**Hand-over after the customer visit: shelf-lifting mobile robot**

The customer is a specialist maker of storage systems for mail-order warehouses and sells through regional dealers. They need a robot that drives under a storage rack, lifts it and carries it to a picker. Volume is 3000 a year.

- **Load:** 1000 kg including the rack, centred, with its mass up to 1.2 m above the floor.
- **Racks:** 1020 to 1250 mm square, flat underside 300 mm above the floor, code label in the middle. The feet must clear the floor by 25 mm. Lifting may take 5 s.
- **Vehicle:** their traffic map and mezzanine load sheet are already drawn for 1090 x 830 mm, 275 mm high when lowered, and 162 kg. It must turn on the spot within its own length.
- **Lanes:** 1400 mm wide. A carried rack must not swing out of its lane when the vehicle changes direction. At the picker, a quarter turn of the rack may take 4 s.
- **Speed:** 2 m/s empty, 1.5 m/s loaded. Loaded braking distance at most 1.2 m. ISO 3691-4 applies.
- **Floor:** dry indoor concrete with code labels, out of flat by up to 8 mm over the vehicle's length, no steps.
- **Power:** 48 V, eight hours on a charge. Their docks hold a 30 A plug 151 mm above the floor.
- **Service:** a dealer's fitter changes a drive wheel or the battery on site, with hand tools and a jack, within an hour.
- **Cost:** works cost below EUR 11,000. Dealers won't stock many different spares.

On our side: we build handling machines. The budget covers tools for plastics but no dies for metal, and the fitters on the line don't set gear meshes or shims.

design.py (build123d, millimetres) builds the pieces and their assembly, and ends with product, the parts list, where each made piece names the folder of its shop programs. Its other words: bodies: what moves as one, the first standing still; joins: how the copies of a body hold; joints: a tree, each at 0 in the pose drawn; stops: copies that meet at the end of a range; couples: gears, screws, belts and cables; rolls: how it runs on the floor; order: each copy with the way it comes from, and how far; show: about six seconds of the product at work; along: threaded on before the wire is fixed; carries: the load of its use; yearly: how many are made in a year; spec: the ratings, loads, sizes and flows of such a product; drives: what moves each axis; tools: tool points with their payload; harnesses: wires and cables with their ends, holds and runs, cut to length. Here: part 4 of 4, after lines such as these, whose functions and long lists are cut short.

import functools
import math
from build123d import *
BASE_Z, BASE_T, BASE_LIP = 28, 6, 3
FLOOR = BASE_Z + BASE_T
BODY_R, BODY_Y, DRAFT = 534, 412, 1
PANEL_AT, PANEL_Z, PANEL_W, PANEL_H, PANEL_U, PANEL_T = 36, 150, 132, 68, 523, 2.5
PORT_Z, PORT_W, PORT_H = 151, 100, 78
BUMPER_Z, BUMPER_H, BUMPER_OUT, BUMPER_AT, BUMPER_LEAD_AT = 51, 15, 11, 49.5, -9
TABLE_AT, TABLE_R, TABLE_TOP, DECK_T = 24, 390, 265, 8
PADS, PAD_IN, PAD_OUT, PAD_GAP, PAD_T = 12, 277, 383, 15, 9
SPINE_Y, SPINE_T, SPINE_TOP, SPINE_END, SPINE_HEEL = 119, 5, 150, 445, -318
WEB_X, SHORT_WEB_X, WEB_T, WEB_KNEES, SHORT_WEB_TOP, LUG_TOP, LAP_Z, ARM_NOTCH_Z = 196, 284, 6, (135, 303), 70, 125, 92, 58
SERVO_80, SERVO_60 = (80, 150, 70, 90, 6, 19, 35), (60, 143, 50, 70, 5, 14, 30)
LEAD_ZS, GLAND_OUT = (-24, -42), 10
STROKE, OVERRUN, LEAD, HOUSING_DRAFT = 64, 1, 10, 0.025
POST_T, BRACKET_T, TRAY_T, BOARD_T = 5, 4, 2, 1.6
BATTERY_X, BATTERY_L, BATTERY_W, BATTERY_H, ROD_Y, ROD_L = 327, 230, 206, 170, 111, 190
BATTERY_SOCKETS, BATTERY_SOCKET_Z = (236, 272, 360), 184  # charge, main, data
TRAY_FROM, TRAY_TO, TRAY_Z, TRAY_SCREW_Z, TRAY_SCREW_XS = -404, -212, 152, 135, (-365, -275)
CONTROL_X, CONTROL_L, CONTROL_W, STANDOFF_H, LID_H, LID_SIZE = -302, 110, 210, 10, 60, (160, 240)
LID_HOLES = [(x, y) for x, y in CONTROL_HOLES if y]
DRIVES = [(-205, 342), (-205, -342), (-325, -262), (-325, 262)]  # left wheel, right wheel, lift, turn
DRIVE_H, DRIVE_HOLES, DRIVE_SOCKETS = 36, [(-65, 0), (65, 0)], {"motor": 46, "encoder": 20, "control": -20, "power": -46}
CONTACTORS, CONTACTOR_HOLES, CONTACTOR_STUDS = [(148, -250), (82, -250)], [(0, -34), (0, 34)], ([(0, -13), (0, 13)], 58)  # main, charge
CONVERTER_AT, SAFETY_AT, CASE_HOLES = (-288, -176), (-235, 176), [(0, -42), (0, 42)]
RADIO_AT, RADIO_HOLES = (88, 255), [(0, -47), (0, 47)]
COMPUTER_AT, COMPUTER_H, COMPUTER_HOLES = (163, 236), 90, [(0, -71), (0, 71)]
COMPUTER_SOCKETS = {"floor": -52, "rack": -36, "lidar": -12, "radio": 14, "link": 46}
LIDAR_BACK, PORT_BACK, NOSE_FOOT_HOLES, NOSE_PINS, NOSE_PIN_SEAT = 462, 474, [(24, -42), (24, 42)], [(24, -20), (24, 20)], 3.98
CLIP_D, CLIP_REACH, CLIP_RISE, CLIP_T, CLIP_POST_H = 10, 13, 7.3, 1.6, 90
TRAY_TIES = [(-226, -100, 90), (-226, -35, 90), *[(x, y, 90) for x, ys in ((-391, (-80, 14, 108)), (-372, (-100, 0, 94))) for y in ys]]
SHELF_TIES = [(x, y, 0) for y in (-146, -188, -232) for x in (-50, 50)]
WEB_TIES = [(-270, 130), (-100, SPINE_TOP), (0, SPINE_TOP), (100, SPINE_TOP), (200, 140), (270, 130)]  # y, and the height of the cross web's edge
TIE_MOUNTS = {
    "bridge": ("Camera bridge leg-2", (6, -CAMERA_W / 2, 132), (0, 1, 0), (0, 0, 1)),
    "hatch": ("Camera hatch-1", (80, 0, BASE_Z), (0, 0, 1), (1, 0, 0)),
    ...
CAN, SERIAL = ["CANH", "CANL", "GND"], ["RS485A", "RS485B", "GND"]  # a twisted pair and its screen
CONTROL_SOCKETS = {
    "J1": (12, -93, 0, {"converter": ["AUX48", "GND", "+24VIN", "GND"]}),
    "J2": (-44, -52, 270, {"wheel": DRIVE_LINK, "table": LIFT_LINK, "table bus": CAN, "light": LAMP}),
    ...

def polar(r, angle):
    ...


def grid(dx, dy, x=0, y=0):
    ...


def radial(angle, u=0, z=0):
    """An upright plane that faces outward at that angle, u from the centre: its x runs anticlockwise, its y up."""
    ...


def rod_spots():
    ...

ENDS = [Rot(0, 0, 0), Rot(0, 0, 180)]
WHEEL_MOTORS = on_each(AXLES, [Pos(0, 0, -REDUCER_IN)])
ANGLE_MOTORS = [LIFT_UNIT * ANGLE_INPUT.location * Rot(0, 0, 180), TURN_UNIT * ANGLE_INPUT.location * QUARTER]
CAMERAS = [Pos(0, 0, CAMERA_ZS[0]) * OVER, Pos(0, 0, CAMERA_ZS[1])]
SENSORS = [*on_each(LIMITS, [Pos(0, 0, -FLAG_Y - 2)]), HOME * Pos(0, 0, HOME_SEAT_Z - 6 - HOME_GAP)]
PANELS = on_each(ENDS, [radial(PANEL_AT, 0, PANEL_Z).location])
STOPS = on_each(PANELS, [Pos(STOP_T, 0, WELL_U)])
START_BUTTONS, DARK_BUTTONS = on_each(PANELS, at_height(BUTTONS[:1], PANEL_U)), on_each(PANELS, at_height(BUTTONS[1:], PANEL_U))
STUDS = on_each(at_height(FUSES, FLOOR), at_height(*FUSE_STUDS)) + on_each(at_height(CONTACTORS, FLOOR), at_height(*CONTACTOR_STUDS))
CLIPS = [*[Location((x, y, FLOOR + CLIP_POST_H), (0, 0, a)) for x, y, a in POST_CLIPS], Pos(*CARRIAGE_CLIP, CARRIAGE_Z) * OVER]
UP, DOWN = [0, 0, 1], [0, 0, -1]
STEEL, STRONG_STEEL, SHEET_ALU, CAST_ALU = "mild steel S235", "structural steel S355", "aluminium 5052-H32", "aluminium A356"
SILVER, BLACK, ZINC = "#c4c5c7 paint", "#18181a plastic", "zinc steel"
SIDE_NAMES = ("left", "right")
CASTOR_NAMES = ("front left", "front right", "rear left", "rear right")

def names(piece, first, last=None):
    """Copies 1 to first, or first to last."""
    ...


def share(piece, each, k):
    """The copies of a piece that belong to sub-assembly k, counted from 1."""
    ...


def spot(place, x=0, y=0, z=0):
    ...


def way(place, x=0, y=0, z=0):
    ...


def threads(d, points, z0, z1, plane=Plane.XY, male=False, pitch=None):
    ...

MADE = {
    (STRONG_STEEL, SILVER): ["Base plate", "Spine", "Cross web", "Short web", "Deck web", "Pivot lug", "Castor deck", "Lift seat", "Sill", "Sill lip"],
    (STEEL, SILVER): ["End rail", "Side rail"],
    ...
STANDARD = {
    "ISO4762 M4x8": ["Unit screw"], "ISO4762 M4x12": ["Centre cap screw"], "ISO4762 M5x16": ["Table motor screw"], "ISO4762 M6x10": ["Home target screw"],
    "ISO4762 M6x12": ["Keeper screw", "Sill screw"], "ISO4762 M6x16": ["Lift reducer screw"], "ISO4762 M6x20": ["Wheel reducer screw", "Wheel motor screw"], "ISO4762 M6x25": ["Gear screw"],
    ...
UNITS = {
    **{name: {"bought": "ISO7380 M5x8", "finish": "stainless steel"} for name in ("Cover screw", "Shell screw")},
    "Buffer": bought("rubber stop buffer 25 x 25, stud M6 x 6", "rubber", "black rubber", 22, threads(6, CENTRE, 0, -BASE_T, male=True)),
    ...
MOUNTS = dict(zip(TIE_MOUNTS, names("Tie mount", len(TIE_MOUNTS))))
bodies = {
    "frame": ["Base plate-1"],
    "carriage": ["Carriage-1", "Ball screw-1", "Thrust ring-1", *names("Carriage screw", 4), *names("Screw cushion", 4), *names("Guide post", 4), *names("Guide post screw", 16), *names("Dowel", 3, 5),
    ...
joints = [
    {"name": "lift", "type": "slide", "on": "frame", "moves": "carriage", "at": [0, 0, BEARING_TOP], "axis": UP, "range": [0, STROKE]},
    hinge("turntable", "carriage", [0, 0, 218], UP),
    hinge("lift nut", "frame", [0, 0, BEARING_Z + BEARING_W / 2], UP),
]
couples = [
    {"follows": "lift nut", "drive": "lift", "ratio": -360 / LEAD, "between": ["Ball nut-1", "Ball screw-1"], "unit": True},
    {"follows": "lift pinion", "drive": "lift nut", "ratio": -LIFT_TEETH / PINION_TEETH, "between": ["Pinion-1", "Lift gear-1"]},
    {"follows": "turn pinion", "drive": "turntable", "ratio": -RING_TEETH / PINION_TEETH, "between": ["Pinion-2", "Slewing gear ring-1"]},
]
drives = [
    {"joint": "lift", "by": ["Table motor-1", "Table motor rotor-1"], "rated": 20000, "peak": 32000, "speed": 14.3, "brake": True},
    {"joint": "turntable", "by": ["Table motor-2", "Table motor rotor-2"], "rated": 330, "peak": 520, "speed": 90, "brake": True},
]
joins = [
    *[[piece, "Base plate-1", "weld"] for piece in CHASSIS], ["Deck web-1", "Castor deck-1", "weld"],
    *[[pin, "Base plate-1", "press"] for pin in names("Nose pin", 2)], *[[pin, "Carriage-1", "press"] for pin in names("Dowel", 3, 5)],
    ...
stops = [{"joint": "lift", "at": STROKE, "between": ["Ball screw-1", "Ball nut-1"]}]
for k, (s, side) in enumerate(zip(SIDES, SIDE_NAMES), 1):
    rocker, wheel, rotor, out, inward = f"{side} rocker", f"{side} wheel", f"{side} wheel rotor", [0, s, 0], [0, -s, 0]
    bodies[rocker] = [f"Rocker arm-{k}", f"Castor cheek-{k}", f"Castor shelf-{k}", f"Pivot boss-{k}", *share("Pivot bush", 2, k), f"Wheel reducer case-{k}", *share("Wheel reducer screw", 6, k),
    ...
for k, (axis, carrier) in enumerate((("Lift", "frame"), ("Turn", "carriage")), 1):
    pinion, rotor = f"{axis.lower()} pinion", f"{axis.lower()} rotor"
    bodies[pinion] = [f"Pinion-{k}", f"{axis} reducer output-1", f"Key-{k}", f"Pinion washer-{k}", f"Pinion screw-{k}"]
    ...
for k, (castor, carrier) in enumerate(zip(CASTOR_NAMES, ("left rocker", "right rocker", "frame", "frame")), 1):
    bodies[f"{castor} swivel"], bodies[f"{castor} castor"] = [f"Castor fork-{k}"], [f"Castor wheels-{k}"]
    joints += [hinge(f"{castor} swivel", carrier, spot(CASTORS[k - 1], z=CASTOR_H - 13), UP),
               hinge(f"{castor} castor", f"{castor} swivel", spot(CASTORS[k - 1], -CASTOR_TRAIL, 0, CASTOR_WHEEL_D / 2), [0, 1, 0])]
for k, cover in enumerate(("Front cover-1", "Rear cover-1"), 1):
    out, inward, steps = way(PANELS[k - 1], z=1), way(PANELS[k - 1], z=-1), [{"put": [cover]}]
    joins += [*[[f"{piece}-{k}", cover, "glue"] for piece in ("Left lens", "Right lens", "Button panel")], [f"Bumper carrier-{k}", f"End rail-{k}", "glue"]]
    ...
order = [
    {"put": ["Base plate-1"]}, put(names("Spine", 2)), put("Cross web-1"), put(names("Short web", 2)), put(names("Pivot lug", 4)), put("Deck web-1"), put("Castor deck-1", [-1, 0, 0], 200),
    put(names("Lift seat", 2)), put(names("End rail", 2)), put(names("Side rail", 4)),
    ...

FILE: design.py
# ---------------------------------------------------------------- wiring
# +48V    battery, 50 A main fuse, main contactor, power board; from there a 20 A fuse and an AWG12 pair to each servo drive.
# CHARGE  socket, charge contactor, 40 A fuse, battery; 30 A on AWG8. The contactor's coil returns through the socket's pilot contacts,
#         which the dock's plug bridges last and frees first: the pins are dead away from the dock, and never part under load.
# AUX48   the battery's 5 A outlet, which the power buttons wake; through front loom and control board to the converter.
# +24V    converter, 3 A fuse: the drives' logic and the safety controller, which feeds the four brakes and the main contactor's coil.
# +24VS   converter, 2 A fuse: computer and its USB cameras, lidar, radio, limit switches, lights and the charge contactor's coil.
# +3V3    the control board's regulator, 0.5 A: motion controller, gyro and transceivers.
# Each motor's phases, encoder and brake go to its own drive; so does the turntable's home switch. The lift's limits are inputs of the motion controller.
# The computer navigates: lidar and radio reach it by Ethernet, the cameras by USB. Two screened, twisted lines have the control board in their middle
# and a terminator switched on at each end: CAN (right wheel, lift, board, turntable, left wheel) and RS-485 (battery, board, computer).
# The safety controller watches both stop buttons on two pulsed loops, both safety edges and the lidar's two outputs, whatever the processors do.
# Any of them drops RUN, and the drives brake at 1.2 m/s2 (0.9 m from 1.5 m/s); 1.8 s later it takes away STO1, STO2, the brakes' supply and the main contactor (stop category 1).
# After a button or an edge it starts again only on the reset button, with the contactor's mirror contact shut; the pack then precharges the drives.
# The release button feeds BRAKE alone, for the wheels and the turntable, so that the robot can be pushed by hand.
# The lift's brake is fed from COIL+, with the main contactor, and stays shut then: the ball screw doesn't lock itself.

X, Y, BACK, RIGHT = [1, 0, 0], [0, 1, 0], [-1, 0, 0], [0, -1, 0]
COLOURS = {"GND": "black", "+24V": "red", "+24VS": "red", "+24VIN": "red", "AUX48": "orange", "BRAKE": "brown", "COIL+": "yellow", "LIGHT": "blue"}
BY_LENGTH = "by the length of its branch"
SENSOR_PINS = (1, 3, 4)  # IEC 60947-5-2, M8 with three poles: supply, 0 V, output
END_PINS = {"low": SENSOR_PINS, "high": SENSOR_PINS, "edge": SENSOR_PINS, "table bus": (7, 8, 9), "computer bus": (4, 5, 6), "battery bus": (4, 5, 6)}


def end(on, by, at, out, row, **more):
    return {"on": on, "by": by, "at": list(at), "out": out, "row": row, **more}


def control(ref):
    return {"board": "Control board-1", "ref": ref, "keyed": BY_LENGTH}


def outlet(k):
    return {"board": "Power board-1", "ref": f"J{k}", "keyed": "all four outlets are alike and may be swapped"}


def light(k):
    return {"board": f"Light board-{k}", "ref": "J1", "after": "Cover screw-4"}

def drive(k, socket):
    x, y = DRIVES[k - 1]
    by = {"motor": "MR60", "encoder": "JST XA 9", "control": "Micro-Fit 2x6", "power": "XT60"}[socket]
    return end(f"Servo drive-{k}", by, (x + DRIVE_SOCKETS[socket], y, FLOOR + DRIVE_H + 4), UP, Y, keyed="a label names the drive")


def battery(k, by):
    return end("Battery-1", by, (BATTERY_SOCKETS[k], -BATTERY_W / 2 - 4, BATTERY_SOCKET_Z), RIGHT, X, after="Terminal nut-8", keyed="the charge inlet is male, the main outlet female")


def stud(k, out=X):
    return end(("Main fuse-1", "Charge fuse-1", "Contactor-1", "Contactor-2")[k // 2], "ring M6", spot(STUDS[k]), out, UP)


def coil(k):
    x, y = CONTACTORS[k - 1]
    return end(f"Contactor-{k}", "Micro-Fit 2x2", (x, y - 29, FLOOR + 35), RIGHT, X, keyed=BY_LENGTH)


def computer(socket, by):
    x, y = COMPUTER_AT
    return end("Computer-1", by, (x, y + COMPUTER_SOCKETS[socket], FLOOR + COMPUTER_H + 1), UP, X, after=WIRED, keyed="a label names the port")


def radio(x, by):
    return end("Radio-1", by, (RADIO_AT[0] + x, RADIO_AT[1] - 25, FLOOR + 30), UP, X)


def lidar(side):
    return end("Lidar-1", "M8 4", (LIDAR_BACK + 16, side * 32, 110), [0, side, 0], X, keyed="the supply is male, the Ethernet port female")


def sensor(k, **more):
    return end(f"Proximity switch-{k}", "M8 3", spot(SENSORS[k - 1], z=-52), way(SENSORS[k - 1], z=-1), X, keyed=BY_LENGTH, **more)


def edge(k):
    at = ENDS[k - 1] * radial(BUMPER_LEAD_AT, BODY_R - 6, BUMPER_Z).location
    return end(f"Bumper strip-{k}", "M8 3", spot(at), way(at, z=-1), UP)


def tie(on, at, along):
    return {"tie": on, "at": [round(v, 1) for v in at], "along": [round(v, 3) for v in Vector(*along).normalized()]}


def tray_tie(k, d, on="Board tray-1", ties=TRAY_TIES):
    x, y, angle = ties[k]
    return tie(on, (x, y, TRAY_Z + TRAY_T + d / 2), polar(1, angle))


def shelf_ties(row, d):
    return {name: tray_tie(2 * row + k, d, "Cable shelf-1", SHELF_TIES) for k, name in enumerate(("aft", "fore"))}


def web_tie(k, d):
    y, z = WEB_TIES[k]
    fall = math.copysign((SPINE_TOP - LUG_TOP) / (WEB_KNEES[1] - WEB_KNEES[0]), -y) * (abs(y) > WEB_KNEES[0])
    return tie("Cross web-1", (WEB_X + WEB_T / 2, y, z + d / 2 + 1), (0, 1, fall))


def mount(name, d):
    _, at, out, along = TIE_MOUNTS[name]
    return tie(MOUNTS[name], Vector(at) + Vector(out) * (5 + d / 2), along)


def clip(k):
    return {"by": f"Lead clip-{k}", "at": spot(CLIPS[k - 1], -CLIP_REACH, 0, CLIP_RISE), "along": way(CLIPS[k - 1], y=1)}


def socket_pins(ref):
    """Each pin of a control board socket: its number, its net, the group that it serves and the pin there."""
    pins = [(net, name, k) for name, nets in CONTROL_SOCKETS[ref][3].items() for k, net in zip(END_PINS.get(name, range(1, len(nets) + 1)), nets)]
    return [(n, *pin) for n, pin in enumerate(pins, 1)]


def socket_wires(ref):
    """A wire for each pin that isn't part of a bus."""
    heavy = {"battery": (20, 2.5), "converter": (20, 4), "safety": (22, 2), "computer": (22, 0.9), "wheel": (22, 0.5), "table": (22, 0.5)}
    wires = []
    for n, net, name, k in socket_pins(ref):
        size, amps = heavy.get(name, (24, 0.2)) if net in COLOURS else (24, 0.05)
        if not name.endswith("bus"):
            wires.append([net, f"{ref}.{n}", f"{name}.{k}", f"AWG{size} {COLOURS.get(net, 'white')} flex", amps])
    return wires


def bus(a, b, pins):
    return {"kind": "2x0.14 screened twisted pair cable", "d": 4, "from": a, "to": b,
            "cores": [[net, str(m), str(n), colour, 0.05] for (net, m, n), colour in zip(pins, ("white", "brown", "screen"))]}


def socket_bus(ref, to):
    return bus(ref, to, [(net, n, k) for n, net, name, k in socket_pins(ref) if name == f"{to} bus"])


def pair(net, a, b, size, amps):
    return [["GND", f"{a}.1", f"{b}.1", f"AWG{size} black silicone", amps], [net, f"{a}.2", f"{b}.2", f"AWG{size} red silicone", amps]]


def braid(*via):
    return {"via": list(via), "cover": "braid"}


def sleeve(*via):
    """For the leads between the battery and its fuses, which pass over the cross web's edge."""
    return {"via": list(via), "cover": "sleeve"}


def motor_leads(name, motor, place, frame, k, size, amps, runs, home=False):
    """A motor's phases and its encoder and brake cable, gripped by its glands and by a clip beside its drive; the turn motor's also by a clip on the carriage."""
    phases, encoder = (end(motor, "lead", spot(place, frame[0] / 2 + GLAND_OUT, 0, z), way(place, x=1), way(place, y=1)) for z in LEAD_ZS)
    cores = zip(("+5V", "0V", "DATA+", "DATA-", "BRAKE+", "BRAKE-"), ("red", "black", "blue", "white", "brown", "grey"))
    leads = {"name": f"{name} motor leads", "after": WIRED, "ends": {"phases": phases, "encoder": encoder, "output": drive(k, "motor"), "feedback": drive(k, "encoder")},
             "holds": {"post": clip(k)}, "runs": runs,
             "wires": [[net, f"phases.{n}", f"output.{n}", f"AWG{size} {colour} silicone", amps] for n, (net, colour) in enumerate(zip("UVW", ("red", "yellow", "blue")), 1)],
             "cables": [{"kind": "6x0.14 screened robot cable", "d": 4.8, "from": "encoder", "to": "feedback",
                         "cores": [[net, str(n), str(n), colour, 0.4] for n, (net, colour) in enumerate(cores, 1)]}]}
    if home:
        leads["ends"]["home"], leads["holds"]["carriage"] = sensor(3, exit=Y), clip(5)
        cores = zip(("+24V", "GND", "HOME"), SENSOR_PINS, ("brown", "blue", "black"))
        leads["cables"].append({"kind": "3x0.14 robot cable", "d": 3.6, "from": "home", "to": "feedback", "cores": [[net, str(pin), str(n), colour, 0.02] for n, (net, pin, colour) in enumerate(cores, 7)]})
    return leads


def wheel_leads(k, s):
    runs = [braid("phases", 165, [-110, s * 252, 100], [-160, s * 255, 124], "post"), ["encoder", 170, [-110, s * 238, 100], [-162, s * 248, 126], "post"],
            braid("post", 83, [-163, s * 330, 118], "output"), ["post", 95, [-180, s * 334, 112], "feedback"]]
    return motor_leads(f"{SIDE_NAMES[k - 1].title()} wheel", f"Wheel motor-{k}", WHEEL_MOTORS[k - 1], SERVO_80, k, 12, 19, runs)


def panel_harness(name, k, plug, nets, run):
    stop, buttons = STOPS[k - 1], [START_BUTTONS[k - 1], *DARK_BUTTONS[2 * k - 2:2 * k]]
    terminals = {str(n): spot(stop, *grid(28, 10)[i], -47) for n, i in enumerate((0, 2, 1, 3), 1)}
    keys = ("power", "reset", "release")
    ends = {key: end(copy, "solder", spot(at, z=-37), way(at, z=-1), way(at, x=1), pitch=9.5) for key, copy, at in zip(keys, [f"Power button-{k}", *share("Service button", 2, k)], buttons)}
    tags = [f"{key}.{n}" for key in keys for n in (1, 2)]
    return {"name": name, "after": f"Stop button contacts-{k}",
            "ends": {"plug": {**plug, "after": "Cover screw-4"}, **ends, "stop": end(f"Stop button contacts-{k}", "ferrule", spot(stop, z=-47), way(stop, z=-1), way(stop, x=1), pins=terminals)},
            "holds": {"fork": {"at": spot(PANELS[k - 1], -8, 6, 405), "along": way(stop, z=1)}},
            "runs": [braid("plug", *run, "fork"), ["fork", 65, "stop"], ["fork", 85, "power"], ["fork", 90, "reset"], ["fork", 88, "release"]],
            "wires": [*[[net, f"plug.{n}", f"stop.{n}", "AWG24 orange", 0.03] for n, net in enumerate(nets[:4], 1)],
                      *[[net, f"plug.{n}", tag, f"AWG24 {COLOURS.get(net, 'white')}", 0.01] for n, (net, tag) in enumerate(zip(nets[4:], tags), 5)]]}


def side_loom(side, s, ref, ends, runs, **holds):
    x, y = CONTROL_X + LID_HOLES[0][0], s * abs(LID_HOLES[0][1])
    onward = bus("table", "wheel", zip(CAN, (10, 11, 12), END_PINS["table bus"]))
    return {"name": f"{side.title()} loom", "after": WIRED, "ends": {ref: control(ref), **ends},
            "holds": {"pillar": tie(f"Lid standoff-{1 + (s > 0)}", (x - 7, y, 200), (0, s * 0.8, -0.6)), "fork": {"at": [-350, s * 205, 145], "along": [0.1, s * 0.8, -0.6]}, "lid": mount(side, 3), **holds},
            "runs": [braid(ref, 71, [-353, s * 72, 208], "pillar", 125, "fork", 95, "table"), braid("fork", 255, [-335, s * 270, 112], [-290, s * 335, 112], [-238, s * 342, 112], "wheel"),
                     ["fork", 115, [-328, s * 250, 90], "lid"], *runs],
            "wires": socket_wires(ref), "cables": [socket_bus(ref, "table"), onward]}


def patch(name, port, far, run, **holds):
    return {"name": name, "after": WIRED, "ends": {"computer": computer(port, "RJ45"), port: far}, "holds": holds, "runs": [["computer", *run, port]],
            "cables": [{"kind": "Cat6 slim patch cable", "d": 4, "from": "computer", "to": port}]}


WIRED = "Hood screw-2"
PANEL_PLUG = [WEB_X + 14, 240, 148]
harnesses = [
    {"name": "Cameras", "after": "Hatch screw-4",
     "ends": {**{f"{name} port": computer(name, "USB-A") for name in ("floor", "rack")},
              **{name: end(f"Camera-{k}", "USB-C", spot(CAMERAS[k - 1], x=14), X, Y, exit=DOWN, keyed=BY_LENGTH) for k, name in enumerate(("floor", "rack"), 1)}},
     "holds": {"web": mount("web", 7), "hatch": mount("hatch", 7), "bridge": mount("bridge", 4)},
     "runs": [["floor", 90, [38, 0, 44], "hatch"], ["rack", 53, "bridge", 155, [22, -14, 105], [24, -14, 60], [48, -6, 37], "hatch"], braid("hatch", 160, [125, 0, 42], [175, 12, 52], "web"),
              *[["web", length, [188, 60, 142], [186, 122, 168], [168, COMPUTER_AT[1] + COMPUTER_SOCKETS[name] - 18, 182], f"{name} port"] for name, length in (("floor", 230), ("rack", 245))]],
     "cables": [{"kind": "USB cable", "d": 3.5, "from": name, "to": f"{name} port", "amps": 0.5} for name in ("floor", "rack")]},
    patch("Lidar link", "lidar", lidar(1), [230, [180, 205, 185], [230, 160, 165], "cheek", 120, "scanner", 115, [470, 110, 105]], cheek=mount("cheek", 4), scanner=mount("scanner", 4)),
    patch("Radio link", "radio", radio(14, "RJ45"), [160, [132, 240, 175], [102, 230, 140]]),
    {"name": "Battery feed", "after": WIRED,
     "ends": {"inlet": {"board": "Power board-1", "ref": "J5"}, "battery": battery(1, "XT90"), "fuse": stud(1), "contactor": stud(4)},
     "holds": shelf_ties(2, 13),
     "runs": [["inlet", 130, [-95, -220, 145], "aft", 101, "fore", 300, [235, -215, 180], "battery"], sleeve("battery", 260, [250, -168, 186], [182, -160, 175], [182, -150, 95], "fuse"),
              ["fore", 195, [150, -255, 152], [182, -262, 120], "contactor"]],
     "wires": [["GND", "battery.1", "inlet.1", "AWG8 black silicone", 41], ["BAT+", "battery.2", "fuse.1", "AWG8 red silicone", 41], ["+48V", "contactor.1", "inlet.2", "AWG8 red silicone", 41]]},
    {"name": "Fuse link", "after": WIRED, "ends": {"fuse": stud(0), "contactor": stud(5)},
     "runs": [["fuse", 100, [186, -210, 75], "contactor"]], "wires": [["FUSED", "fuse.1", "contactor.1", "AWG8 red silicone", 41]]},
    {"name": "Charge lead", "after": WIRED,
     "ends": {"socket": end("Charging socket-1", "lead", (26 - PORT_BACK - PANEL_T, -5, PORT_Z), X, UP), "battery": battery(0, "XT90"), "fuse": stud(3), "contactor": stud(7, Y)},
     "holds": {"arch": mount("arch", 13), "tower": mount("tower", 13), **shelf_ties(0, 13)},
     "runs": [braid("socket", 285, [-422, -60, 152], [-418, -135, 150], [-365, -148, 122], "arch", 140, "tower", 130, "aft", 101, "fore"),
              ["fore", 220, [200, -160, 198], "battery"], sleeve("battery", 250, [210, -150, 180], [140, -145, 155], [118, -150, 95], "fuse"), ["fore", 140, [88, -160, 140], [84, -195, 98], "contactor"]],
     "wires": [["GND", "socket.1", "battery.1", "AWG8 black silicone", 30], ["DOCK+", "socket.2", "contactor.1", "AWG8 red silicone", 30], ["CHARGE", "fuse.1", "battery.2", "AWG8 red silicone", 30]]},
    {"name": "Charge link", "after": WIRED, "ends": {"fuse": stud(2), "contactor": stud(6)},
     "runs": [["fuse", 125, [116, -205, 78], [116, -245, 100], "contactor"]], "wires": [["SWITCHED", "fuse.1", "contactor.1", "AWG8 red silicone", 30]]},
    {"name": "Right wheel supply", "after": WIRED, "ends": {"outlet": outlet(1), "drive": drive(2, "power")},
     "runs": [["outlet", 215, [-212, -278, 135], "drive"]], "wires": pair("DRIVE1", "outlet", "drive", 12, 18)},
    {"name": "Lift supply", "after": WIRED, "ends": {"outlet": outlet(2), "drive": drive(3, "power")},
     "runs": [["outlet", 275, [-215, -198, 100], [-300, -200, 80], [-360, -235, 112], "drive"]], "wires": pair("DRIVE2", "outlet", "drive", 12, 15)},
    {"name": "Left supply", "after": WIRED, "ends": {"J3": outlet(3), "J4": outlet(4), "wheel": drive(1, "power"), "turn": drive(4, "power")},
     "holds": {"flange": mount("flange", 12), **{f"tray{k}": tray_tie(k, 9) for k in range(2, 8)}},
     "runs": [["J3", 200, [-215, -170, 128], "flange"], ["J4", 205, [-205, -150, 135], "flange"],  # the two pairs cross the tray apart, to stay cool
              ["flange", 130, [-380, -136, 156], "tray2", 95, "tray3", 95, "tray4", 350, [-392, 195, 140], [-365, 300, 122], [-285, 350, 100], "wheel"],
              ["flange", 85, [-362, -132, 152], "tray5", 101, "tray6", 95, "tray7", 205, [-372, 195, 145], "turn"]],
     "wires": pair("DRIVE3", "J3", "wheel", 12, 18) + pair("DRIVE4", "J4", "turn", 12, 15)},
    {"name": "Converter leads", "after": WIRED, "ends": {"J1": control("J1"), "converter": end("Converter-1", "lead", (CONVERTER_AT[0] - 27, CONVERTER_AT[1] - 14, FLOOR + 14), BACK, Y)},
     "runs": [braid("converter", 240, [-330, -188, 75], [-305, -162, 150], [-292, -120, 205], "J1")], "wires": socket_wires("J1")},
    {"name": "Safety link", "after": WIRED, "ends": {"J7": control("J7"), "safety": end("Safety controller-1", "Micro-Fit 2x10", (SAFETY_AT[0] - 50, SAFETY_AT[1], FLOOR + 18), BACK, Y)},
     "holds": {"link": mount("link", 8)}, "runs": [braid("J7", 115, [-315, 114, 203], "link", 115, [-320, 165, 80], "safety")], "wires": socket_wires("J7")},
    wheel_leads(1, 1), wheel_leads(2, -1),
    motor_leads("Lift", "Table motor-1", ANGLE_MOTORS[0], SERVO_60, 3, 14, 16, [
        braid("phases", 215, [-228, -125, 78], "post"), ["encoder", 210, [-246, -125, 78], "post"], braid("post", 70, "output"), ["post", 100, [-285, -262, 118], "feedback"]]),
    motor_leads("Turn", "Table motor-2", ANGLE_MOTORS[1], SERVO_60, 4, 14, 16, [
        ["phases", 66, "carriage"], ["encoder", 68, "carriage"], ["home", 95, "carriage"], braid("carriage", 260, [-198, 315, 178], [-248, 360, 160], [-296, 335, 136], "post"),
        ["post", 75, "output"], ["post", 77, "feedback"]], home=True),
    side_loom("right", -1, "J2", {"wheel": drive(2, "control"), "table": drive(3, "control"), "light": light(3)}, [["lid", 105, [-312, -325, 105], "light"]]),
    side_loom("left", 1, "J3", {"wheel": drive(1, "control"), "table": drive(4, "control"), "light": light(4), "edge": edge(2),
                                "pilot": end("Charging socket-1", "lead", (26 - PORT_BACK - PANEL_T, 9, PORT_Z), X, UP)},
              [["lid", 145, [-320, 315, 110], "light"], ["J3", 150, [-385, 52, 192], [-414, 57, 145], "deck", 100, "edge"], ["J3", 140, [-385, 30, 190], [-425, 12, 160], "pilot"]], deck=mount("deck", 3)),
    {"name": "Front loom", "after": WIRED,
     "ends": {"J4": control("J4"), "J5": control("J5"), "low": sensor(1), "high": sensor(2), "left": light(1), "right": light(2), "edge": edge(1),
              "battery": battery(2, "Micro-Fit 2x3"), "lidar": lidar(-1), "radio": radio(-14, "JST XA 2"), "computer": computer("link", "Micro-Fit 2x3"), "coil": coil(1), "charge": coil(2),
              "panel": end("Cross web-1", "Micro-Fit 2x5", PANEL_PLUG, RIGHT, UP, mates="Front panel.plug", after="Cover screw-4")},
     "holds": {"tray": tray_tie(0, 13), "beside": tray_tie(1, 8), **shelf_ties(1, 13), "fork": {"at": [120, -188, 160], "along": X}, "pack": mount("pack", 7.5), "nose": mount("nose", 5),
               **{f"web{k}": web_tie(k, d) for k, d in enumerate((6, 10, 10, 10, 9, 7))}, "bay": {"at": [128, 205, 160], "along": [-0.5, 0.4, -0.8]}},
     "runs": [braid("J4", 135, [-245, -50, 208], "tray"), braid("J5", 115, [-245, 14, 203], "beside", 66, "tray"), braid("tray", 235, [-190, -172, 162], "aft", 101, "fore", 71, "fork"),
              braid("fork", 132, [185, -212, 148], "web0"), ["web0", 120, [185, -302, 125], [152, -302, 82], "coil"], ["web0", 170, [175, -294, 132], [95, -298, 100], "charge"], ["web0", 178, [250, -320, 165], "right"],
              braid("fork", 220, [215, -182, 156], "pack", 120, "nose"), ["pack", 150, [365, -150, 140], [365, -150, 178], "battery"], ["nose", 115, [470, -110, 105], "lidar"], ["nose", 115, [462, -100, 65], "edge"],
              braid("fork", 150, [192, -165, 157], "web1", 101, "web2", 101, "web3", 102, "web4", 72, "web5"), ["web4", 36, "panel"],
              ["web3", 145, [175, 150, 158], [140, 172, 168], "bay"], ["bay", 70, [112, 216, 130], "high"], ["bay", 120, [124, 212, 100], [112, 212, 74], "low"], ["bay", 120, [80, 225, 105], "radio"],
              ["web5", 180, [196, 312, 160], [172, 296, 180], "computer"], ["web4", 212, [222, 250, 138], [285, 318, 130], "left"]],
     "wires": socket_wires("J4") + socket_wires("J5"), "cables": [socket_bus("J4", "computer"), socket_bus("J4", "battery")]},
    panel_harness("Front panel", 1, end("Cross web-1", "Micro-Fit 2x5", PANEL_PLUG, Y, UP, mates="Front loom.panel"), CONTROL_SOCKETS["J5"][3]["panel"], [185, [240, 278, 168], [295, 225, 165]]),
    panel_harness("Rear panel", 2, control("J6"), CONTROL_SOCKETS["J6"][3]["panel"], [185, [-318, -125, 208], [-305, -195, 170]]),
]

product = {
    "name": "Shelf-lifting warehouse robot",
    "yearly": 3000,
    "pieces": {
        **{name: {"folder": name.lower().replace(" ", "_"), "material": material, "finish": finish} for (material, finish), kinds in MADE.items() for name in kinds},
        **{name: {"bought": standard} for standard, kinds in STANDARD.items() for name in kinds},
        "Base plate": {"folder": "base_plate", "material": STRONG_STEEL, "finish": SILVER, "threads": threads(6, rod_spots(), FLOOR, BASE_Z)},
        **UNITS,
    },
    "bodies": bodies, "joins": joins, "joints": joints, "stops": stops, "couples": couples, "drives": drives, "order": order, "harnesses": harnesses,
    "rolls": {"along": [1, 0, 0], "wheels": [*[[f"{side} wheel", f"Tyre-{k}"] for k, side in enumerate(SIDE_NAMES, 1)],
                                             *[[f"{castor} castor", f"Castor wheels-{k}"] for k, castor in enumerate(CASTOR_NAMES, 1)]]},
    "tools": [{"on": "Turntable-1", "at": [0, 0, TABLE_TOP + PAD_T], "payload_kg": 1000}],
    "carries": [{"on": names("Pad", PADS), "newtons": 9810}],
    "show": [{"move": {"roll": 500}, "seconds": 1.2}, {"move": {"lift": STROKE}, "seconds": 1.4}, {"move": {"turntable": 180}, "seconds": 2},
             {"move": {"roll": 0}, "seconds": 1.2}, {"move": {"lift": 0}, "seconds": 1.2}],
    "spec": {"size": [1090, 830, 275], "grams": 162000, "volts": 48, "run_hours": 8},
}
